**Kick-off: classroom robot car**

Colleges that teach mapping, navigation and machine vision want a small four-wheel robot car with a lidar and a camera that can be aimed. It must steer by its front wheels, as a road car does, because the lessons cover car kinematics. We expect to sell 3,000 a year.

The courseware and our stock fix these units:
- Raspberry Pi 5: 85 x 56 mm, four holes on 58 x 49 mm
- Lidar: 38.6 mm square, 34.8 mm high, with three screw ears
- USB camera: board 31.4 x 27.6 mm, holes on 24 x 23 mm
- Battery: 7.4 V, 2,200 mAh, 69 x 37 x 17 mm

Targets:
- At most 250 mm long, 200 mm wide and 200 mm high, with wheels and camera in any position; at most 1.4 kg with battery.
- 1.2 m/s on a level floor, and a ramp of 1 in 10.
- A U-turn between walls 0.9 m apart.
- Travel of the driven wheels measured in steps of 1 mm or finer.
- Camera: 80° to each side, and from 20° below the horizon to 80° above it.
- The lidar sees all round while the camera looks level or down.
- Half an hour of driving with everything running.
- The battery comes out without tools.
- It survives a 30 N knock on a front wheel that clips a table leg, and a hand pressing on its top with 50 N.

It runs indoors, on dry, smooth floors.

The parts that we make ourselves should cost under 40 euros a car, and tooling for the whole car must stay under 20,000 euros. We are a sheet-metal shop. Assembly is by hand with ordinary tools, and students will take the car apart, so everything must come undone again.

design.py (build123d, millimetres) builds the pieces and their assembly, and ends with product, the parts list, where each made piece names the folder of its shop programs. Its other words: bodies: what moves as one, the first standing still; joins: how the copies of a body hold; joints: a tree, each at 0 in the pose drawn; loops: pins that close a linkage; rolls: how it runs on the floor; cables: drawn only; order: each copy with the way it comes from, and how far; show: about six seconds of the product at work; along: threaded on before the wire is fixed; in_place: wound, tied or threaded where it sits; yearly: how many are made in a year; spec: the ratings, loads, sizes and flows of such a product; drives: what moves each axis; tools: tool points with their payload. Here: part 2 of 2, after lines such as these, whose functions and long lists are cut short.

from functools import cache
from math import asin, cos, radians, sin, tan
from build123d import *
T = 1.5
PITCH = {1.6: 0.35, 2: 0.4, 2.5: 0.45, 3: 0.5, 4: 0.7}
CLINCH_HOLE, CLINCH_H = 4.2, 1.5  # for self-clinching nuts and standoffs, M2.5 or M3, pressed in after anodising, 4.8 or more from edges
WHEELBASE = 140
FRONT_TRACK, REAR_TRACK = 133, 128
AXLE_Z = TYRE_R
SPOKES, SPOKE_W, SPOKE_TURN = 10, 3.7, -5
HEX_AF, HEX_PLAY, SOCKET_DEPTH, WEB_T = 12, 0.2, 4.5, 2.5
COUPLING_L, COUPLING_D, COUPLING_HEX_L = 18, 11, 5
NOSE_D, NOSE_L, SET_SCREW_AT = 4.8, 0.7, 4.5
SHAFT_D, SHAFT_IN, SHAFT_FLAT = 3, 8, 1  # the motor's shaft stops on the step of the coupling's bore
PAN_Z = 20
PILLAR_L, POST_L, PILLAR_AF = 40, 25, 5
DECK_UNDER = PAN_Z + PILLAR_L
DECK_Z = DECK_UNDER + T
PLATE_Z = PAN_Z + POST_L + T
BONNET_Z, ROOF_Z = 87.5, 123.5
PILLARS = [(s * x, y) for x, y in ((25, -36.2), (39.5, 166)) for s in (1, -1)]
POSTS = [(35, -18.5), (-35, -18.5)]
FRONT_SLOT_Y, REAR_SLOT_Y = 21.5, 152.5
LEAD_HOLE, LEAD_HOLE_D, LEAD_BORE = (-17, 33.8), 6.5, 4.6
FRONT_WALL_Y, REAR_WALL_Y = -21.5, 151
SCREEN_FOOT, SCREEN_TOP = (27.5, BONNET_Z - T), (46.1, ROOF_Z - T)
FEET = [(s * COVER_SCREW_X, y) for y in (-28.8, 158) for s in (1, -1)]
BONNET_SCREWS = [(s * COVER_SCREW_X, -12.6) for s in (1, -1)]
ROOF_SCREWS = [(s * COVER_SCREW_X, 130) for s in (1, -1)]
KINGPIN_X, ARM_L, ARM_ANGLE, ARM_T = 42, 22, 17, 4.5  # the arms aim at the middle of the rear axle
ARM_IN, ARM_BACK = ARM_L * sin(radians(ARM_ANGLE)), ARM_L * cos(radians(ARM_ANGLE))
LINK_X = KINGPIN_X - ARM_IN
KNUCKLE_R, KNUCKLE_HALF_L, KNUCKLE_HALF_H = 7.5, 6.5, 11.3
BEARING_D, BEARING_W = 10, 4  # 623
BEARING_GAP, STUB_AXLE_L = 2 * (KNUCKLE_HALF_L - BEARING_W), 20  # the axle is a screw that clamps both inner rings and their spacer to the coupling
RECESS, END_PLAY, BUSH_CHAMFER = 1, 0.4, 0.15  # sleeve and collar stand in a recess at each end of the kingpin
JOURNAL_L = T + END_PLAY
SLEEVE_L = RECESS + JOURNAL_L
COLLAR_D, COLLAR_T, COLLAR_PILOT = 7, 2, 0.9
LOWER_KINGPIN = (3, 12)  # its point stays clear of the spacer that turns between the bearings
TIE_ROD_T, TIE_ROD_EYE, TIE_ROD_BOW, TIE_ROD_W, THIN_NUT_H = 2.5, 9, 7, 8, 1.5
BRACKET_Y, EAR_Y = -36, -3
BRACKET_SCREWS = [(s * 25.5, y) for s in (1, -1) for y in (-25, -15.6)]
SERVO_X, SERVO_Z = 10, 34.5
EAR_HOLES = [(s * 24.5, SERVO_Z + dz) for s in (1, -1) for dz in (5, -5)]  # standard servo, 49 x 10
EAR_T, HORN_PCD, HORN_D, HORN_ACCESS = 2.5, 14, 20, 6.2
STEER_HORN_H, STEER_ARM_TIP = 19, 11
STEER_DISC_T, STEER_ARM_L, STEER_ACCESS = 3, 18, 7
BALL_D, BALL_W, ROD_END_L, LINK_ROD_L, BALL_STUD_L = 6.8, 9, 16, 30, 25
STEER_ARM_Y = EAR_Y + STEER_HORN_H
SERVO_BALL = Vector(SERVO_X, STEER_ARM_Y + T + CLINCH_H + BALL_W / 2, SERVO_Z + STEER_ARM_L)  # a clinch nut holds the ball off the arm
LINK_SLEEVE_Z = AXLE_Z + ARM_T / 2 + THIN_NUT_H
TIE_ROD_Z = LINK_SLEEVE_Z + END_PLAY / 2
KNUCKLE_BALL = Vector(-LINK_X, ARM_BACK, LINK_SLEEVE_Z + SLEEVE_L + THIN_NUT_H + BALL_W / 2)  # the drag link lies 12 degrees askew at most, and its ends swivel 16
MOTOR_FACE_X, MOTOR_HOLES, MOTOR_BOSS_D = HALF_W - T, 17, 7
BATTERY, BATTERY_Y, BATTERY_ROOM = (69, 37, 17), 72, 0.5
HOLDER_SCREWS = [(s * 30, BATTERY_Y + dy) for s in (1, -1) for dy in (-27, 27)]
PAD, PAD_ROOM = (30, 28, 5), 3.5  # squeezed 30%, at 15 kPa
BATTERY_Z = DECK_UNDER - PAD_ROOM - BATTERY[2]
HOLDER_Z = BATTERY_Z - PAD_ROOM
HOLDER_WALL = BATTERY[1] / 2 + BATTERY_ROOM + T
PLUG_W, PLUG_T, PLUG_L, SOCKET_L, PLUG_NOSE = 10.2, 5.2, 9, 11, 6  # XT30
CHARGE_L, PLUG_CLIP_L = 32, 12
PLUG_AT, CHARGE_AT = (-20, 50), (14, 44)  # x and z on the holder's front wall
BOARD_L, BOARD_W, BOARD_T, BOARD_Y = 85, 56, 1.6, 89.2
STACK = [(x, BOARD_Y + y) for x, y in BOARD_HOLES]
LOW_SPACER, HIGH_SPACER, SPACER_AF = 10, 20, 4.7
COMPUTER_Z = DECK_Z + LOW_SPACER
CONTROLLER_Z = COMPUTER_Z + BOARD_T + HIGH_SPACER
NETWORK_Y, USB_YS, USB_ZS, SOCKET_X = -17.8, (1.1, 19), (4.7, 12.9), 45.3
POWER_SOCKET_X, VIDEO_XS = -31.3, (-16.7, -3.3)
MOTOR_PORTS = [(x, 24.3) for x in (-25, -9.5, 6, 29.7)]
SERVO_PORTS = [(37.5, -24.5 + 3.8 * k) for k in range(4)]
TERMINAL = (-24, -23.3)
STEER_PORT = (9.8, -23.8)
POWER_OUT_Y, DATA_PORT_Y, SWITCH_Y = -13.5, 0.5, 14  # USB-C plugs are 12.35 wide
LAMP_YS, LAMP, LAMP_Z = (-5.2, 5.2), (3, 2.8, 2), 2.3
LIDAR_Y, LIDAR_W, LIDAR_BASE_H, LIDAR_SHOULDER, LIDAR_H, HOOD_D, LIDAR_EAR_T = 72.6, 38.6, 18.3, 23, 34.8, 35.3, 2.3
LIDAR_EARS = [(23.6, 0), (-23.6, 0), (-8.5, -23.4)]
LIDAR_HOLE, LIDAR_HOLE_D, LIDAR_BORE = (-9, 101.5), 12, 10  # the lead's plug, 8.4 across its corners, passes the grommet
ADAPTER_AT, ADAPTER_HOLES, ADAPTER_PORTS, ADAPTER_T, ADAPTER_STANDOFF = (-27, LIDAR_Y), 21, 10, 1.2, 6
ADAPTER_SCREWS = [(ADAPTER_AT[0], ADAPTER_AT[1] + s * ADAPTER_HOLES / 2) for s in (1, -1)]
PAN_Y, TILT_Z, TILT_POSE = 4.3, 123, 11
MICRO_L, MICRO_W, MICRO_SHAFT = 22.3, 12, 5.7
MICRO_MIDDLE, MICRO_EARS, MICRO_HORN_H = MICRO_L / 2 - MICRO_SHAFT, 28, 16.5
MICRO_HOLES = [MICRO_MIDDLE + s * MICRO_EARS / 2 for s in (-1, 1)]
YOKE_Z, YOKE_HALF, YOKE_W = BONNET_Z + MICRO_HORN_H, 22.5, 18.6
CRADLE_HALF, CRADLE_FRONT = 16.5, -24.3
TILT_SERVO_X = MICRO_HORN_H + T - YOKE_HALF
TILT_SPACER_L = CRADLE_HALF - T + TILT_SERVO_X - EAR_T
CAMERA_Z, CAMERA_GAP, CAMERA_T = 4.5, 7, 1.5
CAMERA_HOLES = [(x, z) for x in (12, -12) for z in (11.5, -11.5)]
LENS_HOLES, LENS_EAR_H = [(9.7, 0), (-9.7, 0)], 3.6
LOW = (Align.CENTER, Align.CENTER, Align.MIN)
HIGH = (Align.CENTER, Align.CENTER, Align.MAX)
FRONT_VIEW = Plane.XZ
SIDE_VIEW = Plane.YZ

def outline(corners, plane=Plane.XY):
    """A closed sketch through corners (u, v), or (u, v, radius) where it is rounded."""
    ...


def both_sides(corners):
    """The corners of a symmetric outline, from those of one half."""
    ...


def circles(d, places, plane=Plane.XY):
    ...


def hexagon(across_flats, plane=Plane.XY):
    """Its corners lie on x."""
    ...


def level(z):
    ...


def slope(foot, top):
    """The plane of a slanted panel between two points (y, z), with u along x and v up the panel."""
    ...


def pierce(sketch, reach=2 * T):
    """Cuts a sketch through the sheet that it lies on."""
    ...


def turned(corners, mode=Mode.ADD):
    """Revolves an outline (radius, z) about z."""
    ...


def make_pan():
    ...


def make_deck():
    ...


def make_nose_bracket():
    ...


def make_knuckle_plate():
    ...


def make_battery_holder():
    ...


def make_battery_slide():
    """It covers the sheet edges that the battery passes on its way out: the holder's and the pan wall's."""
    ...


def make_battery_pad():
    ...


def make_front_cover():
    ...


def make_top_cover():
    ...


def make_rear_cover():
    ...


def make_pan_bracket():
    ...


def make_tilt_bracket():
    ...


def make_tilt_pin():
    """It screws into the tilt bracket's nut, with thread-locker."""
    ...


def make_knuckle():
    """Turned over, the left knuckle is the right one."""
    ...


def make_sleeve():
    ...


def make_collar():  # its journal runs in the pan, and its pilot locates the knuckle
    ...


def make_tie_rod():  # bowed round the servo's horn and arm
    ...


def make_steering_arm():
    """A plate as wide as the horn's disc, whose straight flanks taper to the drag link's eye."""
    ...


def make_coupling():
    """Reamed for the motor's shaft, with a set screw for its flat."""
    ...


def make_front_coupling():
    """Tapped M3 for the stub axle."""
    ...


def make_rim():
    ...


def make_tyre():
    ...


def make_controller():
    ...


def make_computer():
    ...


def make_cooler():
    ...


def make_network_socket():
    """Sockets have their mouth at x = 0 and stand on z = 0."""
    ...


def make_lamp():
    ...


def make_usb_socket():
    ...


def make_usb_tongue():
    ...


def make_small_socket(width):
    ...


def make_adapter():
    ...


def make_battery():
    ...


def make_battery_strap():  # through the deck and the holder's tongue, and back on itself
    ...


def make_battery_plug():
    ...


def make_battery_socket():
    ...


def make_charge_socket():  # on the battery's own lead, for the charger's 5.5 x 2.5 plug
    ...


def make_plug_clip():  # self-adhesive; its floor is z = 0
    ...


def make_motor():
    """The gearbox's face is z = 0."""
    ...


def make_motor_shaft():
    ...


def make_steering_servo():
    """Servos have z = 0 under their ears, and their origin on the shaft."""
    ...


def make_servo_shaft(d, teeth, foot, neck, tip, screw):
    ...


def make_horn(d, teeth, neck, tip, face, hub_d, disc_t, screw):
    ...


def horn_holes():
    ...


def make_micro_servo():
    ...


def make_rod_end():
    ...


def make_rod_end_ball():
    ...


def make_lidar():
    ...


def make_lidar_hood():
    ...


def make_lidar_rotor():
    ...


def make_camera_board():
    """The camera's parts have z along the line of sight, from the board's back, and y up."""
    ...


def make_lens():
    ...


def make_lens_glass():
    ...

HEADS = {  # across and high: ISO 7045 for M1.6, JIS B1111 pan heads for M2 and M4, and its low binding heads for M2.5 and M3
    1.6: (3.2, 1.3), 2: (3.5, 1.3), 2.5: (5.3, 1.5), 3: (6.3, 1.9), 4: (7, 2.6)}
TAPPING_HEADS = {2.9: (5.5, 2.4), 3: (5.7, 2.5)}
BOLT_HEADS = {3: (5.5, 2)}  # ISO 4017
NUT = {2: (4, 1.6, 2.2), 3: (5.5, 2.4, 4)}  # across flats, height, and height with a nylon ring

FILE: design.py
@cache
def make_screw(d, length, pointed=False):
    """A domed head with a cross recess."""
    head, high = (TAPPING_HEADS if pointed else HEADS)[d]
    tip = [(0.1 * d, -length), (d / 2, 0.8 * d - length)] if pointed else [(0.38 * d, -length), (d / 2, 0.12 * d - length)]
    brim = (head / 2, 0.55 * high)
    with BuildPart() as screw:
        with BuildSketch(FRONT_VIEW) as section:
            with BuildLine():
                Polyline((0, high), (0, -length), *tip, (d / 2, 0), (head / 2, 0), brim)
                TangentArc((0, high), brim, tangent=(1, 0))
            make_face()
            fillet(section.vertices().sort_by_distance((*brim, 0))[0], 0.45 * high)
        revolve(axis=Axis.Z)
        for plane in (FRONT_VIEW, SIDE_VIEW):
            extrude(outline(both_sides([(0.06 * head, 0.3 * high), (0.27 * head, high + 0.1)]), plane), 0.06 * head, both=True, mode=Mode.SUBTRACT)
    return screw.part


def make_cap_screw(length):
    with BuildPart() as screw:
        turned([(0, -length), (1.15, -length), (1.5, 0.36 - length), (1.5, 0), (2.75, 0), (2.75, 2.7), (2.5, 3), (0, 3)])
        extrude(hexagon(2.5, level(3)), -1.65, mode=Mode.SUBTRACT)
    return screw.part


def make_hexagon_bolt(d, length):
    across_flats, high = BOLT_HEADS[d]
    with BuildPart() as bolt:
        turned([(0, -length), (0.38 * d, -length), (d / 2, 0.12 * d - length), (d / 2, 0), (0, 0)])
        extrude(hexagon(across_flats), high)
    return bolt.part


def make_set_screw():
    with BuildPart() as screw:
        turned([(0, 0), (1.5, 0), (1.5, -3.64), (1.15, -4), (0, -4)])
        extrude(hexagon(1.5), -1.56, mode=Mode.SUBTRACT)
    return screw.part


@cache
def make_nut(d, locking=False, thin=False):
    across_flats, high, top = NUT[d]
    with BuildPart() as nut:
        extrude(hexagon(across_flats), THIN_NUT_H if thin else high)
        if locking:
            turned([(0, high), (0.47 * across_flats, high), (0.47 * across_flats, (high + top) / 2), (0.4 * across_flats, top), (0, top)])
        Hole(d / 2)
    return nut.part


@cache
def make_clinch_nut(d):
    with BuildPart() as nut:
        turned([(d / 2, -0.9), (CLINCH_HOLE / 2, -0.9), (CLINCH_HOLE / 2, 0), (3.15, 0), (3.15, CLINCH_H), (d / 2, CLINCH_H)])
    return nut.part


def make_pillar(d, af, length, stud=0):
    """A hexagon spacer, tapped at both ends, or with a stud below."""
    with BuildPart() as pillar:
        extrude(hexagon(af), length)
        pierce(circles(d, [(0, 0)], level(length)), 7)
        if stud:
            Cylinder(d / 2, stud, align=HIGH)
        else:
            pierce(circles(d, [(0, 0)]), 7)
    return pillar.part


def make_tube(outside, bore, length):
    with BuildPart() as tube:
        Cylinder(outside / 2, length, align=LOW)
        Hole(bore / 2)
    return tube.part


def make_grommet(hole, inside):
    bore, neck, lip = inside / 2, hole / 2, hole / 2 + 0.7
    with BuildPart() as grommet:
        turned([(bore, -1), (neck, -1), (lip, 0), (neck, 0), (neck, T), (lip, T), (lip, T + 1.2, 0.6), (bore, T + 1.2)])
    return grommet.part


def make_cable_clip():  # self-adhesive; the leads run along y
    with BuildPart() as clip:
        Box(9, 8, 1, align=LOW)
        extrude(outline([(-3.8, 1), (-3.8, 5.2, 1), (3.8, 5.2, 1), (3.8, 2.2), (3, 2.2), (3, 4.4), (-3, 4.4), (-3, 1)], FRONT_VIEW), 2.5, both=True)
    return clip.part


def make_link_rod():
    with BuildPart() as rod:
        Cylinder(1.5, LINK_ROD_L, align=HIGH)
    return rod.part


# ---------------------------------------------------------------- places

def at(origin, z=(0, 0, 1), x=None):
    """A place whose z points the given way."""
    return Plane(origin, x_dir=x or ((0, 1, 0) if abs(z[0]) > 0.9 else (1, 0, 0)), z_dir=z).location


def on_top(points, z):
    return [at((x, y, z)) for x, y in points]


def beneath(points, z):
    return [at((x, y, z), DOWN) for x, y in points]


DOWN, LEFT, RIGHT, FORWARD, BACK, UP = (0, 0, -1), (1, 0, 0), (-1, 0, 0), (0, -1, 0), (0, 1, 0), (0, 0, 1)
SIDES = (1, -1)
SPUN = Rot(0, 0, SPOKE_TURN)
TYRES = [at((s * track / 2, y, AXLE_Z), (s, 0, 0), UP) for y, track in ((0, FRONT_TRACK), (WHEELBASE, REAR_TRACK)) for s in SIDES]
WHEELS = [place * SPUN for place in TYRES]
COUPLINGS = [place * Pos(0, 0, -COUPLING_L) for place in WHEELS]
MOTORS = [at((s * MOTOR_FACE_X, WHEELBASE, AXLE_Z), (s, 0, 0), UP) for s in SIDES]
KNUCKLES = [at((s * KINGPIN_X, 0, AXLE_Z), (0, 0, s), (s, 0, 0)) for s in SIDES]
BEARINGS = [at((s * (KINGPIN_X + x), 0, AXLE_Z), (s, 0, 0)) for s in SIDES for x in (-KNUCKLE_HALF_L, KNUCKLE_HALF_L - BEARING_W)]
KINGPINS = [(s * KINGPIN_X, 0) for s in SIDES]
LINK_PINS = [(s * LINK_X, ARM_BACK) for s in SIDES]
STEERING_SERVO = at((SERVO_X, EAR_Y, SERVO_Z), BACK, RIGHT)
LINK_WAY = (KNUCKLE_BALL - SERVO_BALL).normalized()
ROD_ENDS = [Plane(ball, x_dir=way, z_dir=way.cross(Vector(pin)).cross(way)).location for ball, way, pin in ((SERVO_BALL, LINK_WAY, BACK), (KNUCKLE_BALL, -LINK_WAY, UP))]
COMPUTER_TOP = Pos(0, BOARD_Y, COMPUTER_Z + BOARD_T)
LIDAR = Pos(0, LIDAR_Y, ROOF_Z)
ADAPTER_Z = ROOF_Z - ADAPTER_STANDOFF
PAN_SERVO = Pos(0, PAN_Y, BONNET_Z)
HEAD = Pos(0, PAN_Y, TILT_Z) * Rot(TILT_POSE, 0, 0)
TILT_SERVO = HEAD * at((TILT_SERVO_X, 0, 0), RIGHT, DOWN)
MICRO_OUTPUTS = [PAN_SERVO, at((TILT_SERVO_X, PAN_Y, TILT_Z), RIGHT, DOWN)]
CAMERA = HEAD * at((0, CRADLE_FRONT - CAMERA_GAP, CAMERA_Z), FORWARD)
STEER_SPLINE = dict(d=5.9, teeth=25, neck=12.5, tip=16.5)
MICRO_SPLINE = dict(d=4.8, teeth=20, neck=10.7, tip=14)
PLUG_CLIPS = [at((x, BATTERY_Y - HOLDER_WALL - 1, z), FORWARD) for x, z in (PLUG_AT, CHARGE_AT)]
CHARGE_SOCKET = PLUG_CLIPS[1] * at((0, 0, PLUG_W / 2), LEFT)
CLIPS = {  # by what they stick on
    "servo": HEAD * Pos(2, -6, MICRO_W / 2),
    "roof": at((12, 87, ROOF_Z - T), DOWN, RIGHT),
    "screen": slope(SCREEN_FOOT, SCREEN_TOP).location * at((14, 12, 0), DOWN, RIGHT),
    "under deck": at((-10, 4, DECK_UNDER), DOWN, RIGHT),
    "on deck": at((0, 79, DECK_Z), UP, FORWARD),
    "rear wall": at((0, REAR_WALL_Y, 72), FORWARD),
}

if __name__ == "__main__":
    tyre, rim, coupling, front_coupling, set_screw = make_tyre(), make_rim(), make_coupling(), make_front_coupling(), make_set_screw()
    knuckle, sleeve, collar, stub_axle, lock_nut = make_knuckle(), make_sleeve(), make_collar(), make_cap_screw(STUB_AXLE_L), make_nut(3, locking=True)
    inner_ring, outer_ring, bearing_spacer = make_tube(5.2, SHAFT_D, BEARING_W), make_tube(BEARING_D, 5.7, BEARING_W), make_tube(4.5, 3.2, BEARING_GAP)
    motor, motor_shaft, rod_end, ball = make_motor(), make_motor_shaft(), make_rod_end(), make_rod_end_ball()
    pillar, post = make_pillar(3, PILLAR_AF, PILLAR_L), make_pillar(2.5, PILLAR_AF, POST_L)
    low_spacer, high_spacer = make_pillar(2.5, SPACER_AF, LOW_SPACER, 3), make_pillar(2.5, SPACER_AF, HIGH_SPACER, 6)
    micro_servo, micro_shaft = make_micro_servo(), make_servo_shaft(**MICRO_SPLINE, foot=5.1, screw=2)
    micro_horn = make_horn(**MICRO_SPLINE, face=MICRO_HORN_H, hub_d=7.6, disc_t=2, screw=2)
    usb_socket, usb_tongue, video_socket = make_usb_socket(), make_usb_tongue(), make_small_socket(6.5)
    camera_spacer, tilt_spacer = make_tube(3.2, 1.6, CAMERA_GAP), make_tube(3.4, 2, TILT_SPACER_L)
    adapter_standoff, cable_clip, plug_clip = make_tube(CLINCH_HOLE, 2.5, ADAPTER_STANDOFF), make_cable_clip(), make_plug_clip()
    assembly = Compound(children=[
        Location() * make_pan(),  # Pan-1
        Location() * make_deck(),  # Deck-1
        Location() * make_nose_bracket(),  # Nose bracket-1
        Pos(0, 0, PLATE_Z - T) * make_knuckle_plate(),  # Knuckle plate-1
        *[p * pillar for p in on_top(PILLARS, PAN_Z)],  # Pillar
        *[p * post for p in on_top(POSTS, PAN_Z)],  # Post
        *[p * make_screw(3, 6) for p in beneath(PILLARS, PAN_Z - T)],  # Pan screw
        *[p * make_screw(3, 6) for p in on_top(PILLARS, DECK_Z)],  # Deck screw
        *[p * make_screw(2.5, 6) for p in on_top(POSTS, PLATE_Z) + beneath(POSTS, PAN_Z - T)],  # Post screw
        *[p * make_screw(3, 8) for p in on_top(BRACKET_SCREWS, PAN_Z + T)],  # Bracket screw
        *[p * make_clinch_nut(3) for p in beneath(BRACKET_SCREWS, PAN_Z - T)],  # Bracket nut
        *[p * make_clinch_nut(2.5) for p in beneath(FEET[2:] + STACK, DECK_UNDER)],  # Deck nut

        STEERING_SERVO * make_steering_servo(),  # Steering servo-1
        STEERING_SERVO * make_servo_shaft(**STEER_SPLINE, foot=4.1, screw=3),  # Steering servo shaft-1
        STEERING_SERVO * make_horn(**STEER_SPLINE, face=STEER_HORN_H, hub_d=9, disc_t=STEER_DISC_T, screw=3),  # Steering horn-1
        STEERING_SERVO * Pos(0, 0, STEER_HORN_H) * make_screw(3, 6),  # Steering horn screw-1
        STEERING_SERVO * Pos(0, 0, STEER_HORN_H) * make_steering_arm(),  # Steering arm-1
        *[STEERING_SERVO * Pos(x, y, STEER_HORN_H + T) * make_screw(3, 6) for x, y in horn_holes()[2:]],  # Arm screw
        *[at((x, EAR_Y - T, z), FORWARD) * make_screw(3, 10) for x, z in EAR_HOLES],  # Ear screw
        *[at((x, EAR_Y + EAR_T, z), BACK, UP) * lock_nut for x, z in EAR_HOLES],  # Ear nut
        *[p * knuckle for p in KNUCKLES],  # Knuckle
        *[p * outer_ring for p in BEARINGS],  # Bearing outer ring
        *[p * inner_ring for p in BEARINGS],  # Bearing inner ring
        *[p * Pos(0, 0, BEARING_W) * bearing_spacer for p in BEARINGS[::2]],  # Bearing spacer
        *[p * at((0, 0, 0), DOWN) * stub_axle for p in BEARINGS[::2]],  # Stub axle
        *[p * front_coupling for p in COUPLINGS[:2]],  # Front coupling
        *[p * sleeve for p in on_top(KINGPINS, AXLE_Z + KNUCKLE_HALF_H - RECESS) + on_top(LINK_PINS, LINK_SLEEVE_Z)],  # Sleeve
        *[p * collar for p in beneath(KINGPINS, AXLE_Z - KNUCKLE_HALF_H - COLLAR_T)],  # Collar
        *[p * make_screw(2.9, 9.5, True) for p in on_top(KINGPINS, AXLE_Z + KNUCKLE_HALF_H + JOURNAL_L)],  # Upper kingpin
        *[p * make_screw(*LOWER_KINGPIN, True) for p in beneath(KINGPINS, AXLE_Z - KNUCKLE_HALF_H - COLLAR_T - JOURNAL_L)],  # Lower kingpin
        Pos(0, ARM_BACK, TIE_ROD_Z) * make_tie_rod(),  # Tie rod-1
        *[p * rod_end for p in ROD_ENDS],  # Rod end
        *[p * ball for p in (at(SERVO_BALL, BACK), at(KNUCKLE_BALL))],  # Rod end ball
        Plane((SERVO_BALL + KNUCKLE_BALL + LINK_WAY * LINK_ROD_L) / 2, z_dir=LINK_WAY).location * make_link_rod(),  # Link rod-1
        *[p * at((ROD_END_L, 0, 0), LEFT) * make_nut(3) for p in ROD_ENDS],  # Jam nut
        at((*LINK_PINS[0], AXLE_Z - ARM_T / 2), DOWN) * make_screw(3, 16),  # Left link bolt-1
        at((*LINK_PINS[1], AXLE_Z - ARM_T / 2), DOWN) * make_hexagon_bolt(3, BALL_STUD_L),  # Right link bolt-1
        at((SERVO_X, STEER_ARM_Y + T, SERVO_BALL.Z), BACK) * make_clinch_nut(3),  # Arm nut-1
        at((SERVO_X, STEER_ARM_Y, SERVO_BALL.Z), FORWARD) * make_cap_screw(STUB_AXLE_L),  # Arm bolt-1
        *[p * make_nut(3, thin=True) for p in on_top(LINK_PINS, AXLE_Z + ARM_T / 2) + on_top(LINK_PINS[1:], LINK_SLEEVE_Z + SLEEVE_L)],  # Stud nut
        Pos(*LINK_PINS[0], LINK_SLEEVE_Z + SLEEVE_L) * lock_nut,  # Link nut-1
        Pos(KNUCKLE_BALL) * Pos(0, 0, BALL_W / 2) * lock_nut,  # Link nut-2
        at(SERVO_BALL, BACK) * Pos(0, 0, BALL_W / 2) * lock_nut,  # Link nut-3

        *[p * motor for p in MOTORS],  # Motor
        *[p * SPUN * motor_shaft for p in MOTORS],  # Motor shaft
        *[p * Pos(0, s * MOTOR_HOLES / 2, T) * make_screw(2.5, 4) for p in MOTORS for s in SIDES],  # Motor screw
        *[p * coupling for p in COUPLINGS[2:]],  # Coupling
        *[p * at((SHAFT_FLAT + 4, 0, SET_SCREW_AT), LEFT) * set_screw for p in COUPLINGS[2:]],  # Set screw
        *[p * rim for p in WHEELS],  # Rim
        *[p * tyre for p in TYRES],  # Tyre
        *[p * Pos(0, 0, WEB_T) * make_screw(4, 8) for p in WHEELS],  # Wheel screw

        Location() * make_battery_holder(),  # Battery holder-1
        Location() * make_battery_slide(),  # Battery slide-1
        Pos(0, BATTERY_Y, BATTERY_Z) * make_battery(),  # Battery-1
        *[Pos(0, BATTERY_Y, z) * make_battery_pad() for z in (DECK_UNDER - PAD[2], HOLDER_Z)],  # Battery pad
        Location() * make_battery_strap(),  # Battery strap-1
        *[p * plug_clip for p in PLUG_CLIPS],  # Plug clip
        PLUG_CLIPS[0] * make_battery_plug(),  # Battery plug-1
        PLUG_CLIPS[0] * make_battery_socket(),  # Battery socket-1
        CHARGE_SOCKET * make_charge_socket(),  # Charge socket-1
        Pos(*LEAD_HOLE, DECK_UNDER) * make_grommet(LEAD_HOLE_D, LEAD_BORE),  # Grommet-1
        Pos(*LIDAR_HOLE, ROOF_Z - T) * make_grommet(LIDAR_HOLE_D, LIDAR_BORE),  # Lidar grommet-1
        *[p * cable_clip for p in CLIPS.values()],  # Cable clip
        *[p * make_screw(2.5, 8) for p in beneath(HOLDER_SCREWS, DECK_UNDER - T)],  # Holder screw
        *[p * low_spacer for p in on_top(STACK, DECK_Z)],  # Low spacer
        Pos(0, BOARD_Y, COMPUTER_Z) * make_computer(),  # Computer-1
        COMPUTER_TOP * make_cooler(),  # Cooler-1
        COMPUTER_TOP * Pos(SOCKET_X, NETWORK_Y) * make_network_socket(),  # Network socket-1
        COMPUTER_TOP * Pos(SOCKET_X, NETWORK_Y + LAMP_YS[0], LAMP_Z) * make_lamp(),  # Green lamp-1
        COMPUTER_TOP * Pos(SOCKET_X, NETWORK_Y + LAMP_YS[1], LAMP_Z) * make_lamp(),  # Amber lamp-1
        *[COMPUTER_TOP * Pos(SOCKET_X, y) * usb_socket for y in USB_YS],  # USB socket
        *[COMPUTER_TOP * Pos(SOCKET_X, USB_YS[0], z) * usb_tongue for z in USB_ZS],  # USB 3 tongue
        *[COMPUTER_TOP * Pos(SOCKET_X, USB_YS[1], z) * usb_tongue for z in USB_ZS],  # USB 2 tongue
        COMPUTER_TOP * Pos(POWER_SOCKET_X, -BOARD_W / 2 - 1.2) * make_small_socket(8.9),  # Power socket-1
        *[COMPUTER_TOP * Pos(x, -BOARD_W / 2 - 1.2) * video_socket for x in VIDEO_XS],  # Video socket
        *[p * high_spacer for p in on_top(STACK, COMPUTER_Z + BOARD_T)],  # High spacer
        Pos(0, BOARD_Y, CONTROLLER_Z) * make_controller(),  # Controller-1
        *[p * make_screw(2.5, 6) for p in on_top(STACK, CONTROLLER_Z + BOARD_T)],  # Board screw

        Location() * make_front_cover(),  # Front cover-1
        Location() * make_rear_cover(),  # Rear cover-1
        Location() * make_top_cover(),  # Top cover-1
        *[p * make_screw(2.5, 6) for p in on_top(FEET, DECK_Z + T)],  # Foot screw
        *[p * make_screw(2.5, 6) for p in on_top(BONNET_SCREWS, BONNET_Z) + on_top(ROOF_SCREWS, ROOF_Z)],  # Cover screw
        LIDAR * make_lidar(),  # Lidar-1
        LIDAR * make_lidar_hood(),  # Lidar hood-1
        LIDAR * make_lidar_rotor(),  # Lidar rotor-1
        *[LIDAR * p * make_screw(2.5, 6) for p in on_top(LIDAR_EARS, LIDAR_EAR_T)],  # Lidar screw
        Pos(*ADAPTER_AT, ADAPTER_Z) * make_adapter(),  # Lidar adapter-1
        *[p * adapter_standoff for p in beneath(ADAPTER_SCREWS, ROOF_Z)],  # Adapter standoff
        *[p * make_screw(2.5, 6) for p in beneath(ADAPTER_SCREWS, ADAPTER_Z - ADAPTER_T)],  # Adapter screw

        *[p * micro_servo for p in (PAN_SERVO, TILT_SERVO)],  # Micro servo
        *[p * micro_shaft for p in MICRO_OUTPUTS],  # Micro servo shaft
        *[p * micro_horn for p in MICRO_OUTPUTS],  # Micro horn
        *[p * Pos(0, 0, MICRO_HORN_H) * make_screw(2, 8) for p in MICRO_OUTPUTS],  # Micro horn screw
        *[p * Pos(x, y, MICRO_HORN_H + T) * make_screw(2, 4) for p in MICRO_OUTPUTS for x, y in horn_holes()[:2]],  # Disc screw
        *[PAN_SERVO * Pos(0, y, EAR_T) * make_screw(2, 8) for y in MICRO_HOLES],  # Pan servo screw
        *[PAN_SERVO * at((0, y, -T), DOWN) * make_nut(2, locking=True) for y in MICRO_HOLES],  # Pan servo nut
        Pos(0, PAN_Y, YOKE_Z) * make_pan_bracket(),  # Pan bracket-1
        HEAD * make_tilt_bracket(),  # Tilt bracket-1
        HEAD * at((CRADLE_HALF, 0, 0), LEFT) * make_tilt_pin(),  # Tilt pin-1
        HEAD * at((CRADLE_HALF - T, 0, 0), RIGHT) * make_clinch_nut(3),  # Pin nut-1
        *[TILT_SERVO * Pos(0, y, EAR_T) * tilt_spacer for y in MICRO_HOLES],  # Tilt spacer
        *[TILT_SERVO * at((0, y, 0), DOWN) * make_screw(2, 6) for y in MICRO_HOLES],  # Tilt servo screw
        *[TILT_SERVO * Pos(0, y, EAR_T + TILT_SPACER_L + T) * make_screw(2, 4) for y in MICRO_HOLES],  # Cheek screw
        CAMERA * make_camera_board(),  # Camera board-1
        CAMERA * make_lens(),  # Lens-1
        CAMERA * make_lens_glass(),  # Lens glass-1
        *[CAMERA * p * make_screw(1.6, 4) for p in beneath(LENS_HOLES, 0)],  # Lens screw
        *[CAMERA * p * camera_spacer for p in on_top(CAMERA_HOLES, -CAMERA_GAP)],  # Camera spacer
        *[CAMERA * p * make_screw(1.6, 4) for p in beneath(CAMERA_HOLES, -CAMERA_GAP - T) + on_top(CAMERA_HOLES, CAMERA_T)],  # Camera screw
    ])


# ---------------------------------------------------------------- the product

def some(name, *numbers):
    return [f"{name}-{n}" for n in numbers]


def every(name, count):
    return some(name, *range(1, count + 1))


def made(name, material, finish):
    return {name: {"folder": name.lower().replace(" ", "_"), "material": material, "finish": finish}}


def screws(size, *names, finish="nickel steel"):
    return {name: {"bought": size, "finish": finish} for name in names}


def jis_screws(head, d, length, *names, finish="nickel steel"):
    return {name: {"bought": f"JIS B1111 {head} head screw M{d}x{length}, cross recess", "finish": finish, "material": "steel", "threads": [thread(d, (0, 0, 0), (0, 0, -length), True)]}
            for name in names}

def unit(name, finish, material, grams, *threads):
    return {"bought": name, "finish": finish, "material": material, "grams": grams, **({"threads": list(threads)} if threads else {})}


def thread(d, start, end, male=False):
    return {"male": male, "d": d, "pitch": PITCH[d], "from": list(start), "to": list(end)}


def tapped(d, top, depth, places=((0, 0),)):
    return [thread(d, (x, y, top), (x, y, top - depth)) for x, y in places]


def put(copies, way=UP, travel=40):
    return {"put": [copies] if isinstance(copies, str) else copies, "from": list(way), "travel": travel}


def group(name, *steps):
    return {"group": name, "steps": list(steps)}


def point(place, *xyz):
    return list((place * Pos(*xyz)).position)


def heading(place, way):
    return list((place * Pos(*way)).position - place.position)


def cable(d, finish, *stations):
    """A lead through stations (x, y, z) on the frame, or (body, x, y, z)."""
    bodies = [s[0] if len(s) == 4 else "frame" for s in stations]
    points = [Vector(*s[-3:]) for s in stations]
    legs = [(b - a).normalized() for a, b in zip(points, points[1:])]
    ways = [legs[0], *((a + b).normalized() for a, b in zip(legs, legs[1:])), legs[-1]]
    return {"d": d, "finish": finish, "through": [[body, list(p), list(way)] for body, p, way in zip(bodies, points, ways)]}


def in_head(*xyz):
    return ("head", *point(HEAD, *xyz))


def into_port(x, y, height):
    return (x, BOARD_Y + y, PORT_Z + height + 4), (x, BOARD_Y + y, PORT_Z + height - 2)


def beside(k, *stations):
    """The stations of the core that lies k from a flat lead's middle."""
    return [(*s[:-3], s[-3] + 0.8 * k, s[-2] - 0.8 * k, s[-1]) for s in stations]


def in_clip(name, x=0):
    """The two stations of a lead that runs through a clip, x from its middle."""
    return [("head" if name == "servo" else "frame", *point(CLIPS[name], x, y, 2.7)) for y in (-3.5, 3.5)]


def servo_lead(d, port, *stations):
    return [cable(d, LEAD, *beside(k * d, *stations), *into_port(port[0] + 2.54 * k, port[1], 8)) for k in (-1, 0, 1)]


def into_usb(socket, row):
    y, z = BOARD_Y + USB_YS[socket], COMPUTER_Z + BOARD_T + USB_ZS[row] - 1
    return (SOCKET_X + 4, y + 0.8, z), (SOCKET_X - 2, y, z)


def wheel(n):
    hub = [f"Front coupling-{n}", f"Stub axle-{n}", f"Bearing spacer-{n}"] if n <= 2 else [f"{name}-{n - 2}" for name in ("Coupling", "Set screw", "Motor shaft")]
    return hub + [f"{name}-{n}" for name in ("Rim", "Tyre", "Wheel screw")]


def hinge(name, on, moves, place, axis, **more):
    return {"name": name, "type": "hinge", "on": on, "moves": moves, "at": list(place), "axis": list(axis), **more}


def knuckle_steps(n, out, bolt):
    inward, (first, second) = [-v for v in out], (2 * n - 1, 2 * n)
    return [group(f"knuckle {n}", {"put": [f"Knuckle-{n}"]},
                  put([f"Bearing outer ring-{first}", f"Bearing inner ring-{first}"], inward), put(f"Stub axle-{n}", inward), put(f"Bearing spacer-{n}", out),
                  put([f"Bearing outer ring-{second}", f"Bearing inner ring-{second}"], out), put(f"Front coupling-{n}", out), put(bolt, DOWN), put(f"Stud nut-{n}")),
            put(f"Collar-{n}"), put(f"@knuckle {n}", UP, 50), put(f"Lower kingpin-{n}", DOWN), put(some("Sleeve", n, n + 2))]


def wheel_steps(n):
    out = heading(WHEELS[n - 1], UP)
    return [group(f"wheel {n}", {"put": [f"Rim-{n}"]}, put(f"Tyre-{n}", out)), put(f"@wheel {n}", out, 50), put(f"Wheel screw-{n}", out)]


SHEETS = ["Pan", "Deck", "Nose bracket", "Knuckle plate", "Battery holder", "Front cover", "Top cover", "Rear cover", "Pan bracket", "Tilt bracket", "Tie rod", "Steering arm"]
ANODISED, BLACK, BRIGHT, LEAD = "#3c3c3e anodised aluminium", "#2c2c2e plastic", "nickel steel", "black rubber"
COATED = "#3c3c3e paint"
MOTOR = "310 gear motor 7.4 V 1.4 A stall, 20:1, 450 rpm, with 13-pulse Hall encoder"
STEERING = "digital standard servo 7.4 V 1.7 N m, metal gears, 25T"
MICRO = "micro servo LFD-01 5 V 0.137 N m, 20T"
PI = "Raspberry Pi 5 computer 5 V 12 W with active cooler (fan 5 V 0.5 W) and 64 GB card"
STL19P = "lidar STL-19P 5 V 0.9 W, 10 Hz, with brushless motor and infrared window"
USB_CAMERA = "USB camera module 5 V 0.5 W, 640 x 480, 170 degree lens"
ROD_END = "ball joint rod end M3"
COMPUTER_SOCKETS = ["Network socket-1", "Power socket-1", *every("USB socket", 2), *every("Video socket", 2)]
COMPUTER_PARTS = ["Computer-1", "Cooler-1", "Green lamp-1", "Amber lamp-1", *COMPUTER_SOCKETS, *every("USB 3 tongue", 2), *every("USB 2 tongue", 2)]
STANDOFFS = every("Adapter standoff", 2)
CAMERA_PARTS = ["Camera board-1", "Lens-1", "Lens glass-1"]
SIGHT, HEAD_BACK, HEAD_DOWN = (heading(HEAD, way) for way in (FORWARD, BACK, DOWN))
POLES = [("red rubber", 1.1), (LEAD, -1.1)]
PORT_Z, ADAPTER_PORT_Z = CONTROLLER_Z + BOARD_T, ADAPTER_Z - 2.8

product = {
    "name": "Robot car with lidar and pan-tilt camera",
    "yearly": 3000,
    "pieces": {
        **{name: piece for sheet in SHEETS for name, piece in made(sheet, "aluminium 5052-H32", ANODISED).items()},
        **made("Rim", "ABS", BLACK),
        **made("Tyre", "rubber NR", "#303032 rubber"),
        **made("Knuckle", "PA6-GF30", BLACK),
        **made("Coupling", "brass C360", "brass"),
        **made("Front coupling", "brass C360", "brass"),
        **made("Sleeve", "brass C360", "brass"),
        **made("Collar", "brass C360", "brass"),
        **made("Tilt pin", "free-cutting steel 11SMnPb30", "blackened steel"),
        **made("Battery pad", "foam", "black foam"),
        **made("Battery slide", "PC", BLACK),
        **made("Controller", "FR4", "black plastic"),
        # A bought unit is listed as the pieces that show or move, each under its main material
        "Motor": unit(MOTOR, "blackened steel", "steel", 69, *tapped(2.5, 0, 4.5, [(0, MOTOR_HOLES / 2), (0, -MOTOR_HOLES / 2)])),
        "Motor shaft": unit(MOTOR, "stainless steel", "steel", 0.9),
        "Steering servo": unit(STEERING, BLACK, "PA6", 57),
        "Steering servo shaft": unit(STEERING, "brass", "brass", 3, *tapped(3, STEER_SPLINE["tip"], 6)),
        "Steering horn": unit("disc horn 25T, aluminium", ANODISED, "aluminium", 2.5, *tapped(3, STEER_HORN_H, STEER_DISC_T, horn_holes())),
        "Micro servo": unit(MICRO, BLACK, "ABS", 13),
        "Micro servo shaft": unit(MICRO, "white plastic", "acetal", 0.3, *tapped(2, MICRO_SPLINE["tip"], 6)),
        "Micro horn": unit("disc horn 20T, aluminium", "#48484a anodised aluminium", "aluminium", 1.8, *tapped(2, MICRO_HORN_H, 2, horn_holes())),
        "Rod end": unit(ROD_END, BLACK, "PA6", 0.6, thread(3, (ROD_END_L, 0, 0), (ROD_END_L - 9, 0, 0))),
        "Rod end ball": unit(ROD_END, "brass", "brass", 1.2),
        "Link rod": {"bought": f"ROD M3x{LINK_ROD_L}"},
        "Bearing outer ring": {"bought": "BEARING 623"},
        "Bearing inner ring": {"bought": "BEARING 623"},
        "Bearing spacer": unit("round spacer 3.2 x 4.5 x 5", "brass", "brass", 0.3),
        "Battery": unit("LiPo battery 7.4 V 2200 mAh 10C with protection board, thermistor, XT30 lead and 5.5 x 2.5 charging lead", "#262628 plastic", "PVC", 110),
        "Battery plug": unit("XT30 female plug 15 A, on the pack's lead", "#d8b020 plastic", "PA6", 1.1),
        "Battery socket": unit("XT30 male plug 15 A, on a lead of 18 AWG with ferrules", "#d8b020 plastic", "PA6", 0.9),
        "Charge socket": unit("line socket 5.5 x 2.5, 3 A, on the pack's charging lead", BLACK, "PVC", 4),
        "Battery strap": unit("hook-and-loop strap 10 x 100", "black fabric", "fabric", 0.5),
        "Plug clip": unit("self-adhesive C clip for 10 mm", BLACK, "PA6", 0.4),
        "Computer": unit(PI, "#222624 plastic", "FR4", 26),
        "Cooler": unit(PI, ANODISED, "aluminium", 24),
        "Network socket": {**unit(PI, BRIGHT, "steel", 6), "inside": BLACK},
        "Green lamp": unit(PI, "#3f8a50 plastic", "PC", 0.02),
        "Amber lamp": unit(PI, "#c08040 plastic", "PC", 0.02),
        "USB socket": unit(PI, BRIGHT, "steel", 5),
        "USB 3 tongue": unit(PI, "#3f78c8 plastic", "PBT-GF30", 0.3),
        "USB 2 tongue": unit(PI, BLACK, "PBT-GF30", 0.3),
        "Power socket": unit(PI, BRIGHT, "steel", 0.5),
        "Video socket": unit(PI, BRIGHT, "steel", 0.4),
        "Lidar": unit(STL19P, "#414143 plastic", "PC-ABS", 30),
        "Lidar hood": unit(STL19P, "#38383a plastic", "PC", 7),
        "Lidar rotor": unit(STL19P, BLACK, "PC-ABS", 10),
        "Lidar adapter": unit("USB serial adapter module 5 V 0.1 W", BLACK, "FR4", 4),
        "Camera board": unit(USB_CAMERA, "#1e1e20 plastic", "FR4", 5),
        "Lens": unit(USB_CAMERA, BLACK, "ABS", 10, *tapped(1.6, CAMERA_T + LENS_EAR_H, LENS_EAR_H, LENS_HOLES)),
        "Lens glass": unit(USB_CAMERA, "#4a4c52 plastic", "glass", 0.2),
        "Pillar": unit("hexagon spacer M3 x 40, female both ends, black", COATED, "brass", 6.5, *tapped(3, PILLAR_L, 7), thread(3, (0, 0, 0), (0, 0, 7))),
        "Post": unit("hexagon spacer M2.5 x 25, female both ends, black", COATED, "brass", 4, *tapped(2.5, POST_L, 7), thread(2.5, (0, 0, 0), (0, 0, 7))),
        "Low spacer": unit("hexagon spacer M2.5 x 10 + 3, male and female, black", COATED, "brass", 1.5, *tapped(2.5, LOW_SPACER, 7), thread(2.5, (0, 0, 0), (0, 0, -3), True)),
        "High spacer": unit("hexagon spacer M2.5 x 20 + 6, male and female, black", COATED, "brass", 3.2, *tapped(2.5, HIGH_SPACER, 7), thread(2.5, (0, 0, 0), (0, 0, -6), True)),
        "Camera spacer": unit("round spacer M1.6 x 7, tapped through", "brass", "brass", 0.4, *tapped(1.6, CAMERA_GAP, CAMERA_GAP)),
        "Tilt spacer": unit("round spacer M2 x 8, tapped through", "brass", "brass", 0.4, *tapped(2, TILT_SPACER_L, TILT_SPACER_L)),
        "Grommet": unit("grommet for a 6.5 hole in 1.5 sheet", LEAD, "rubber", 0.1),
        "Lidar grommet": unit("grommet for a 12 hole in 1.5 sheet", LEAD, "rubber", 0.2),
        "Cable clip": unit("self-adhesive cable clip 9 x 8", BLACK, "PA6", 0.15),
        # Every machine screw and set screw without a lock nut is bought with a nylon locking patch
        # M2.5 screws in tapped sheet are driven to 0.25 N m, under half of what strips the thread
        **screws("ISO7045 M1.6x4", "Camera screw", "Lens screw"),
        **jis_screws("pan", 2, 4, "Disc screw", "Cheek screw"),
        **jis_screws("pan", 2, 6, "Tilt servo screw"),
        **jis_screws("pan", 2, 8, "Micro horn screw", "Pan servo screw"),
        **jis_screws("binding", 2.5, 4, "Motor screw"),
        **jis_screws("binding", 2.5, 6, "Board screw", "Cover screw", "Foot screw", "Lidar screw", "Adapter screw", "Post screw"),
        **jis_screws("binding", 2.5, 8, "Holder screw"),
        **jis_screws("binding", 3, 6, "Pan screw", "Deck screw", "Steering horn screw", "Arm screw"),
        **jis_screws("binding", 3, 8, "Bracket screw"),
        **jis_screws("binding", 3, 10, "Ear screw", finish="blackened steel"),
        **jis_screws("binding", 3, 16, "Left link bolt", finish="blackened steel"),
        **jis_screws("pan", 4, 8, "Wheel screw"),
        **screws(f"ISO4762 M3x{STUB_AXLE_L}", "Stub axle", "Arm bolt", finish="blackened steel"),  # class 12.9
        **screws(f"ISO4017 M3x{BALL_STUD_L}", "Right link bolt", finish="blackened steel"),  # class 10.9, threaded to the head
        **screws("TAPPING 2.9x9.5", "Upper kingpin"),
        **screws("TAPPING {}x{}".format(*LOWER_KINGPIN), "Lower kingpin"),
        **screws("ISO4026 M3x4", "Set screw", finish="blackened steel"),
        **screws("ISO4032 M3", "Jam nut"),
        **screws("ISO4035 M3", "Stud nut"),
        **screws("CLINCH M2.5", "Deck nut", finish="blackened steel"),
        **screws("CLINCH M3", "Bracket nut", "Pin nut", "Arm nut", finish="blackened steel"),
        **screws(f"STANDOFF M2.5x{ADAPTER_STANDOFF}", "Adapter standoff", finish="blackened steel"),
        **screws("ISO10511 M2", "Pan servo nut"),
        **screws("ISO10511 M3", "Ear nut", "Link nut"),
    },
    "bodies": {
        "frame": ["Pan-1"],
        "steering arm": ["Steering servo shaft-1", "Steering horn-1", "Steering horn screw-1", "Steering arm-1", *every("Arm screw", 2), "Rod end ball-1", "Arm nut-1", "Arm bolt-1",
                         "Link nut-3"],
        "drag link": [*every("Rod end", 2), *every("Jam nut", 2), "Link rod-1"],
        "left knuckle": ["Knuckle-1", *some("Bearing outer ring", 1, 2), *some("Sleeve", 1, 3), "Collar-1", "Upper kingpin-1", "Lower kingpin-1", "Left link bolt-1", "Stud nut-1", "Link nut-1"],
        "right knuckle": ["Knuckle-2", *some("Bearing outer ring", 3, 4), *some("Sleeve", 2, 4), "Collar-2", "Upper kingpin-2", "Lower kingpin-2", "Right link bolt-1", *some("Stud nut", 2, 3),
                          "Link nut-2", "Rod end ball-2"],
        "tie rod": ["Tie rod-1"],
        "front left wheel": [*wheel(1), *some("Bearing inner ring", 1, 2)],
        "front right wheel": [*wheel(2), *some("Bearing inner ring", 3, 4)],
        "rear left wheel": wheel(3),
        "rear right wheel": wheel(4),
        "yoke": ["Pan bracket-1", *every("Micro servo shaft", 2), *every("Micro horn", 2), *every("Micro horn screw", 2), *every("Disc screw", 4)],
        "head": ["Tilt bracket-1", "Tilt pin-1", "Pin nut-1", "Micro servo-2", "Cable clip-1", *every("Tilt spacer", 2), *every("Tilt servo screw", 2), *every("Cheek screw", 2), *CAMERA_PARTS,
                 *every("Lens screw", 2), *every("Camera spacer", 4), *every("Camera screw", 8)],
        "lidar rotor": ["Lidar rotor-1"],
    },
    "joins": [
        *[[f"Bearing outer ring-{n}", f"Knuckle-{(n + 1) // 2}", "press"] for n in range(1, 5)],
        # Self-clinching nuts and standoffs are pressed in, and hold by the sheet that flows into their undercut
        *[[nut, "Pan-1", "press"] for nut in every("Bracket nut", 4)],
        *[[nut, "Deck-1", "press"] for nut in every("Deck nut", 6)],
        *[[standoff, "Top cover-1", "press"] for standoff in STANDOFFS],
        ["Pin nut-1", "Tilt bracket-1", "press"],
        ["Arm nut-1", "Steering arm-1", "press"],
        # Clips, pads and the battery's slide are self-adhesive
        *[[clip, face, "glue"] for clip, face in zip(every("Cable clip", 6), ("Micro servo-2", "Top cover-1", "Top cover-1", "Deck-1", "Deck-1", "Rear cover-1"))],
        *[[clip, "Battery holder-1", "glue"] for clip in every("Plug clip", 2)],
        ["Battery pad-1", "Deck-1", "glue"],
        ["Battery pad-2", "Battery holder-1", "glue"],
        ["Battery slide-1", "Battery holder-1", "glue"],
        ["Battery plug-1", "Plug clip-1", "clamp"],
        ["Battery socket-1", "Plug clip-1", "clamp"],
        ["Charge socket-1", "Plug clip-2", "clamp"],
        ["Battery strap-1", "Deck-1", "tie"],
        ["Battery strap-1", "Battery holder-1", "tie"],
        ["Lens glass-1", "Lens-1", "glue"],
        *[[socket, "Computer-1", "solder"] for socket in COMPUTER_SOCKETS],
    ],
    "joints": [  # ranges are the controller's limits; each servo alone turns 180
        hinge("steer", "frame", "steering arm", (SERVO_X, STEER_ARM_Y, SERVO_Z), BACK, range=[-32, 32.5]),
        {"name": "drag link", "type": "ball", "on": "steering arm", "moves": "drag link", "at": list(SERVO_BALL), "axis": list(BACK)},
        hinge("right kingpin", "frame", "right knuckle", (-KINGPIN_X, 0, AXLE_Z), UP),
        hinge("left kingpin", "frame", "left knuckle", (KINGPIN_X, 0, AXLE_Z), UP),
        hinge("tie rod", "right knuckle", "tie rod", (-LINK_X, ARM_BACK, TIE_ROD_Z), UP),
        hinge("front left", "left knuckle", "front left wheel", TYRES[0].position, LEFT),
        hinge("front right", "right knuckle", "front right wheel", TYRES[1].position, LEFT),
        hinge("rear left", "frame", "rear left wheel", TYRES[2].position, LEFT),
        hinge("rear right", "frame", "rear right wheel", TYRES[3].position, LEFT),
        hinge("pan", "frame", "yoke", (0, PAN_Y, YOKE_Z), UP, range=[-90, 90]),
        hinge("tilt", "yoke", "head", (0, PAN_Y, TILT_Z), LEFT, range=[-90 - TILT_POSE, 25 - TILT_POSE]),  # the brackets meet at 26 down
        hinge("scan", "frame", "lidar rotor", (0, LIDAR_Y, ROOF_Z + LIDAR_BASE_H), UP),
    ],
    "loops": [
        {"between": ["drag link", "right knuckle"], "type": "ball", "at": list(KNUCKLE_BALL), "axis": list(UP)},
        {"between": ["tie rod", "left knuckle"], "at": [LINK_X, ARM_BACK, TIE_ROD_Z], "axis": list(UP)},
    ],
    "drives": [  # peak is the stall torque, a motor's at the 1.25 A that bridge and fuse pass; a servo's rated torque is taken as a third of it, and the lidar's torques are estimates
        {"joint": "rear left", "by": ["Motor-1", "Motor shaft-1"], "rated": 0.04, "peak": 0.1, "speed": 2700},
        {"joint": "rear right", "by": ["Motor-2", "Motor shaft-2"], "rated": 0.04, "peak": 0.1, "speed": 2700},
        {"joint": "steer", "by": ["Steering servo-1", "Steering servo shaft-1"], "rated": 0.55, "peak": 1.7, "speed": 375},
        {"joint": "pan", "by": ["Micro servo-1", "Micro servo shaft-1"], "rated": 0.045, "peak": 0.137, "speed": 545},
        {"joint": "tilt", "by": ["Micro servo-2", "Micro servo shaft-2"], "rated": 0.045, "peak": 0.137, "speed": 545},
        {"joint": "scan", "by": ["Lidar-1", "Lidar rotor-1"], "rated": 0.001, "peak": 0.002, "speed": 3600},
    ],
    "tools": [{"on": "Lens-1", "at": point(CAMERA, 0, 0, 22.3), "payload_kg": 0}],
    "rolls": {"along": list(FORWARD), "wheels": [["front left", "Tyre-1"], ["front right", "Tyre-2"], ["rear left", "Tyre-3"], ["rear right", "Tyre-4"]]},
    # Rails
    #   7.4 V, 10 A: battery, XT30 plug, terminal J1, fuse F1, Q1 against reversed leads, power switch SW1 (the stop: it opens Q2 and so cuts every drive)
    #   5.1 V, 5 A: converter U2 from 7.4 V; 3.3 V, 0.3 A: regulator U3 from 5.1 V, for the processor, inertial sensor and encoders
    #   8.4 V, 2 A: from the charger, through the pack's own socket and lead to its protection board
    # Loads
    #   left and right motor, 7.4 V, 0.56 A rated and 1.4 A stalled, with their encoders: bridges Q31 to Q36 and Q21 to Q26 (5 A, interlocked, each with a shunt by which the processor cuts it at 1.5 A,
    #     or after a second over 0.8 A), resettable fuses F4 and F3 (hold 0.75 A, trip 1.5 A), ports J6 and J5, six-wire leads
    #   steering servo, 7.4 V, 2.5 A stalled: resettable fuse F6 of 2.6 A, keyed port J15, three wires of 22 AWG
    #   pan and tilt servo, 5.1 V, 0.7 A stalled: resettable fuse F7 of 1.5 A, ports J9 and J8 (all four pin rows carry 5.1 V), three-wire leads
    #   computer with its fan, 5.1 V, 2.4 A: USB-C lead from J2, socket and lead rated 5 A; its data: USB lead to J3, with the suppressor U6
    #   camera, 5 V, 0.1 A: USB lead; lidar, 5 V, 0.18 A: four-wire lead, adapter, USB lead
    # The leads' ways, with a loop behind the windscreen for pan and tilt
    "cables": [
        *[cable(2.1, colour, (-BATTERY[0] / 2, 60, 50 + d), (-40.5, 58.5, 50 + d), (-43, 53, 50 + d), (-40.5, 47.5, 50 + 1.5 * d), *[point(PLUG_CLIPS[0], -PLUG_L - x, 2.3 * d, PLUG_T / 2) for x in (5, 0)])
          for colour, d in POLES],
        *[cable(2.1, colour, *[point(PLUG_CLIPS[0], SOCKET_L + x, 2.3 * d, PLUG_T / 2) for x in (0, 2)], (-2.5, 41, 52.5 + 1.2 * d), (-6.5, 35, 51.5 + 1.2 * d), (-13 + 0.8 * d, LEAD_HOLE[1], 52.5 + 0.8 * d),
                *[(LEAD_HOLE[0] + d, LEAD_HOLE[1], z) for z in (58.5, 63.5)], (-18 + d, 37, 73), (-21 + d, 46, 84), (TERMINAL[0] + 2.3 * d, 51, 93), (TERMINAL[0] + 2.3 * d, 57, PORT_Z + 3),
                (TERMINAL[0] + 2.3 * d, BOARD_Y + TERMINAL[1] - 3, PORT_Z + 3)) for colour, d in POLES],
        cable(2.8, LEAD, (-BATTERY[0] / 2, 62, 44), (-42, 59.5, 43.5), (-45, 53, 43), (-42, 46.5, 42.5), (-33, 44, 41.5), (-14, 43.5, 41.5), *[point(CHARGE_SOCKET, 0, 0, -CHARGE_L / 2 - z) for z in (3, 0)]),
        *[cable(2.4, LEAD, (s * 7, WHEELBASE, 46.5), (s * 6, WHEELBASE + 2, 52), (s * 2, REAR_WALL_Y - 2.5, DECK_UNDER), *in_clip("rear wall", s * 1.3), (s * 4, 144, 88), (x, 133, 105),
                (x, 120, 112), *into_port(x, y, 6))
          for s, (x, y) in ((1, MOTOR_PORTS[2]), (-1, MOTOR_PORTS[1]))],
        *servo_lead(1.3, STEER_PORT, (18, -19, SERVO_Z), (24, -20, 35.5), (26, -26, 43), (18, -27, 51), (-4, -14, 54), *in_clip("under deck"), (-10.5, 14, 57.5), (-11, FRONT_SLOT_Y, 61),
                    (-6, 33, 67), (8, 50, 78), (10, 55, 98), (10, 56, 108), (10, 61, 112)),
        *servo_lead(1, SERVO_PORTS[1], (0, PAN_Y - MICRO_SHAFT + MICRO_L - 0.8, 74), (3, 27, 74.5), (13, 30, 82), *in_clip("screen", -1.4), (20, 48, 106), (28, 68, 114)),
        *servo_lead(1, SERVO_PORTS[0], in_head(7, MICRO_SHAFT - 0.8, 0), in_head(7, 12, -1), (6, 29, 116), (4, 39.5, 109), (3, 44, 100), (2, 42, 87), (7, 35, 81), (12, 32, 86),
                    *in_clip("screen", 1.4), (17, 48, 108), (29, 63, 114)),
        cable(2.8, LEAD, in_head(0, CRADLE_FRONT - 3.5, 13), in_head(0, CRADLE_FRONT + 4, 12.7), *in_clip("servo"), in_head(1, 7, 8.5), (-4, 25, 122), (-7, 39.5, 109), (-13, 48, 101),
              (-14, 51, 91), (-5, 52, 83), (4, 53, 91), (6, 55, 107), (11, 66, 117), *in_clip("roof", -1.5), (16, 108, 118), (20, 123, 108), (26, 128, 93), (38, 127, 86), (53, 120, 86),
              *into_usb(1, 1)),
        *[cable(0.8, LEAD, *beside(k, (LIDAR_HOLE[0], LIDAR_Y + 16, ROOF_Z + 4), (LIDAR_HOLE[0], 97, ROOF_Z + 4.8), *[(*LIDAR_HOLE, ROOF_Z + z) for z in (2, -1, -4)], (-9, 95, ADAPTER_PORT_Z),
                                   (-11, 81, ADAPTER_PORT_Z), (ADAPTER_AT[0] + 9, ADAPTER_AT[1] + ADAPTER_PORTS / 2, ADAPTER_PORT_Z))) for k in (-1.05, -0.35, 0.35, 1.05)],
        cable(2.8, LEAD, (ADAPTER_AT[0] + 10, ADAPTER_AT[1] - ADAPTER_PORTS / 2, ADAPTER_PORT_Z), (-4, 68, 115), (7, 73, 118), *in_clip("roof", 1.5), (13, 109, 118), (17, 126, 107),
              (22, 131, 88), (36, 129, 78), (53, 120, 78), *into_usb(1, 0)),
        cable(2.8, LEAD, (-BOARD_L / 2, BOARD_Y + DATA_PORT_Y, PORT_Z + 1.6), (-51, 88.5, 93), (-52, 84, 78), (-46, 79, 66.5), (-34, 79, 64.5), *in_clip("on deck"), (15, 85, 64.4), (23, 102, 64.4), (38, 107, 64.4), (52, 104, 66),
              (56, 96, 73), *into_usb(0, 0)),
        cable(3.2, LEAD, (-BOARD_L / 2, BOARD_Y + POWER_OUT_Y, PORT_Z + 1.6), (-53, 72, 95), (-55, 55, 85), (-44, 44, 77), (POWER_SOCKET_X - 1, 50, COMPUTER_Z + 3.2),
              (POWER_SOCKET_X, BOARD_Y - BOARD_W / 2 + 2, COMPUTER_Z + 3.2)),
    ],
    # Each servo is centred under power before its horn goes on. The head's and the lidar's leads are laid in their clips while the top cover lies aside,
    # and plugged in from the cab's open side. The battery goes in last but for the wheels, so that nothing is live before
    "order": [
        {"put": ["Pan-1"]},
        put(every("Bracket nut", 4), DOWN),
        group("steering arm", {"put": ["Steering arm-1"]}, put("Arm nut-1", BACK)),
        group("steering servo", {"put": ["Nose bracket-1"]}, put(["Steering servo-1", "Steering servo shaft-1"], BACK, 60), put(every("Ear screw", 4), FORWARD),
              put(every("Ear nut", 4), BACK), put("Steering horn-1", BACK), put("Steering horn screw-1", BACK), put("@steering arm", BACK), put(every("Arm screw", 2), BACK)),
        put("@steering servo", UP, 50),
        put(every("Bracket screw", 4), UP, 50),
        *[step for n, out in ((1, LEFT), (2, RIGHT)) for step in (
            put([f"Motor-{n}", f"Motor shaft-{n}"], UP, 50),
            put(some("Motor screw", 2 * n - 1, 2 * n), out),
            put(f"Coupling-{n}", out),
            put(f"Set screw-{n}", heading(COUPLINGS[n + 1], LEFT)))],
        *knuckle_steps(1, LEFT, "Left link bolt-1"),
        *knuckle_steps(2, RIGHT, "Right link bolt-1"),
        put("Tie rod-1"),
        put(["Link nut-1", "Stud nut-3"]),
        group("drag link", {"put": ["Link rod-1"]}, put("Jam nut-1", -LINK_WAY), put("Jam nut-2", LINK_WAY),
              put(["Rod end-1", "Rod end ball-1"], -LINK_WAY), put(["Rod end-2", "Rod end ball-2"], LINK_WAY)),
        put("@drag link"),
        put("Link nut-2"),
        put("Arm bolt-1", FORWARD, 60),
        put("Link nut-3", BACK, 30),
        put(every("Post", 2)),
        put(every("Pillar", 4), UP, 50),
        put(every("Pan screw", 4) + some("Post screw", 3, 4), DOWN),
        put("Knuckle plate-1"),
        put(every("Post screw", 2) + every("Upper kingpin", 2)),
        group("holder", {"put": ["Battery holder-1"]}, put(["Battery pad-2", "Battery slide-1"]), put(every("Plug clip", 2), FORWARD)),
        group("deck", {"put": ["Deck-1"]}, put(every("Deck nut", 6), DOWN), put(["Grommet-1", "Cable clip-5"]), put(["Battery pad-1", "Cable clip-4"], DOWN),
              put(every("Low spacer", 4)), put("@holder", DOWN), put(every("Holder screw", 4), DOWN), put("Battery socket-1", RIGHT)),
        put("@deck", UP, 50),
        put(every("Deck screw", 4)),
        put(COMPUTER_PARTS),
        put(every("High spacer", 4)),
        put("Controller-1"),
        put(every("Board screw", 4)),
        put(["Front cover-1", "Rear cover-1"], UP, 70),
        put(every("Foot screw", 4), UP, 70),
        put("Cable clip-6", FORWARD, 20),
        group("tilt servo", {"put": ["Micro servo-2", "Micro servo shaft-2"]}, put(every("Tilt spacer", 2), RIGHT), put(every("Tilt servo screw", 2), LEFT)),
        group("camera", {"put": CAMERA_PARTS}, put(every("Lens screw", 2), HEAD_BACK)),
        group("head", {"put": ["Tilt bracket-1"]}, put("Pin nut-1", RIGHT, 10), put(every("Camera spacer", 4), SIGHT), put(every("Camera screw", 4), HEAD_BACK, 50), put("@camera", SIGHT),
              put(some("Camera screw", 5, 6, 7, 8), SIGHT), put("@tilt servo", HEAD_DOWN), put(every("Cheek screw", 2), RIGHT), put("Micro horn-2", RIGHT), put("Micro horn screw-2", RIGHT),
              put("Cable clip-1", heading(HEAD, UP))),
        group("top", {"put": ["Top cover-1"]}, put(STANDOFFS), put("Lidar grommet-1"), put("Cable clip-2", DOWN), put("Cable clip-3", heading(CLIPS["screen"], UP)),
              put(["Lidar-1", "Lidar hood-1", "Lidar rotor-1"]), put(every("Lidar screw", 3)),
              put("Lidar adapter-1", DOWN), put(every("Adapter screw", 2), DOWN), put(["Micro servo-1", "Micro servo shaft-1"]),
              put(every("Pan servo screw", 2)), put(every("Pan servo nut", 2), DOWN), put("Micro horn-1"), put("Micro horn screw-1"), put("Pan bracket-1"), put(some("Disc screw", 1, 2)),
              {"put": ["@head"], "path": [[2.5, 0, 0], [0, 0, 60]]}, put(some("Disc screw", 3, 4), RIGHT), put("Tilt pin-1", LEFT)),
        put("@top", UP, 70),
        put(every("Cover screw", 4), UP, 70),
        put("Battery-1", RIGHT, 90),
        {"put": ["Battery strap-1"], "in_place": "threaded"},
        put("Charge socket-1", LEFT, 60),
        put("Battery plug-1", RIGHT, 50),
        *[step for n in range(1, 5) for step in wheel_steps(n)],
    ],
    "show": [
        {"move": {"roll": 180, "scan": 1080}, "seconds": 1.3},
        {"move": {"steer": 32, "pan": -70, "scan": 1800}, "seconds": 1},
        {"move": {"steer": -31.5, "pan": 70, "tilt": -25, "scan": 2880}, "seconds": 1.5},
        {"move": {"steer": 0, "pan": 0, "tilt": -70, "scan": 3600}, "seconds": 1},
        {"move": {"roll": 0, "tilt": 0, "scan": 4680}, "seconds": 1.3},
    ],
    "spec": {"size": [159, 224, 157], "grams": 1200, "volts": 7.4},
}
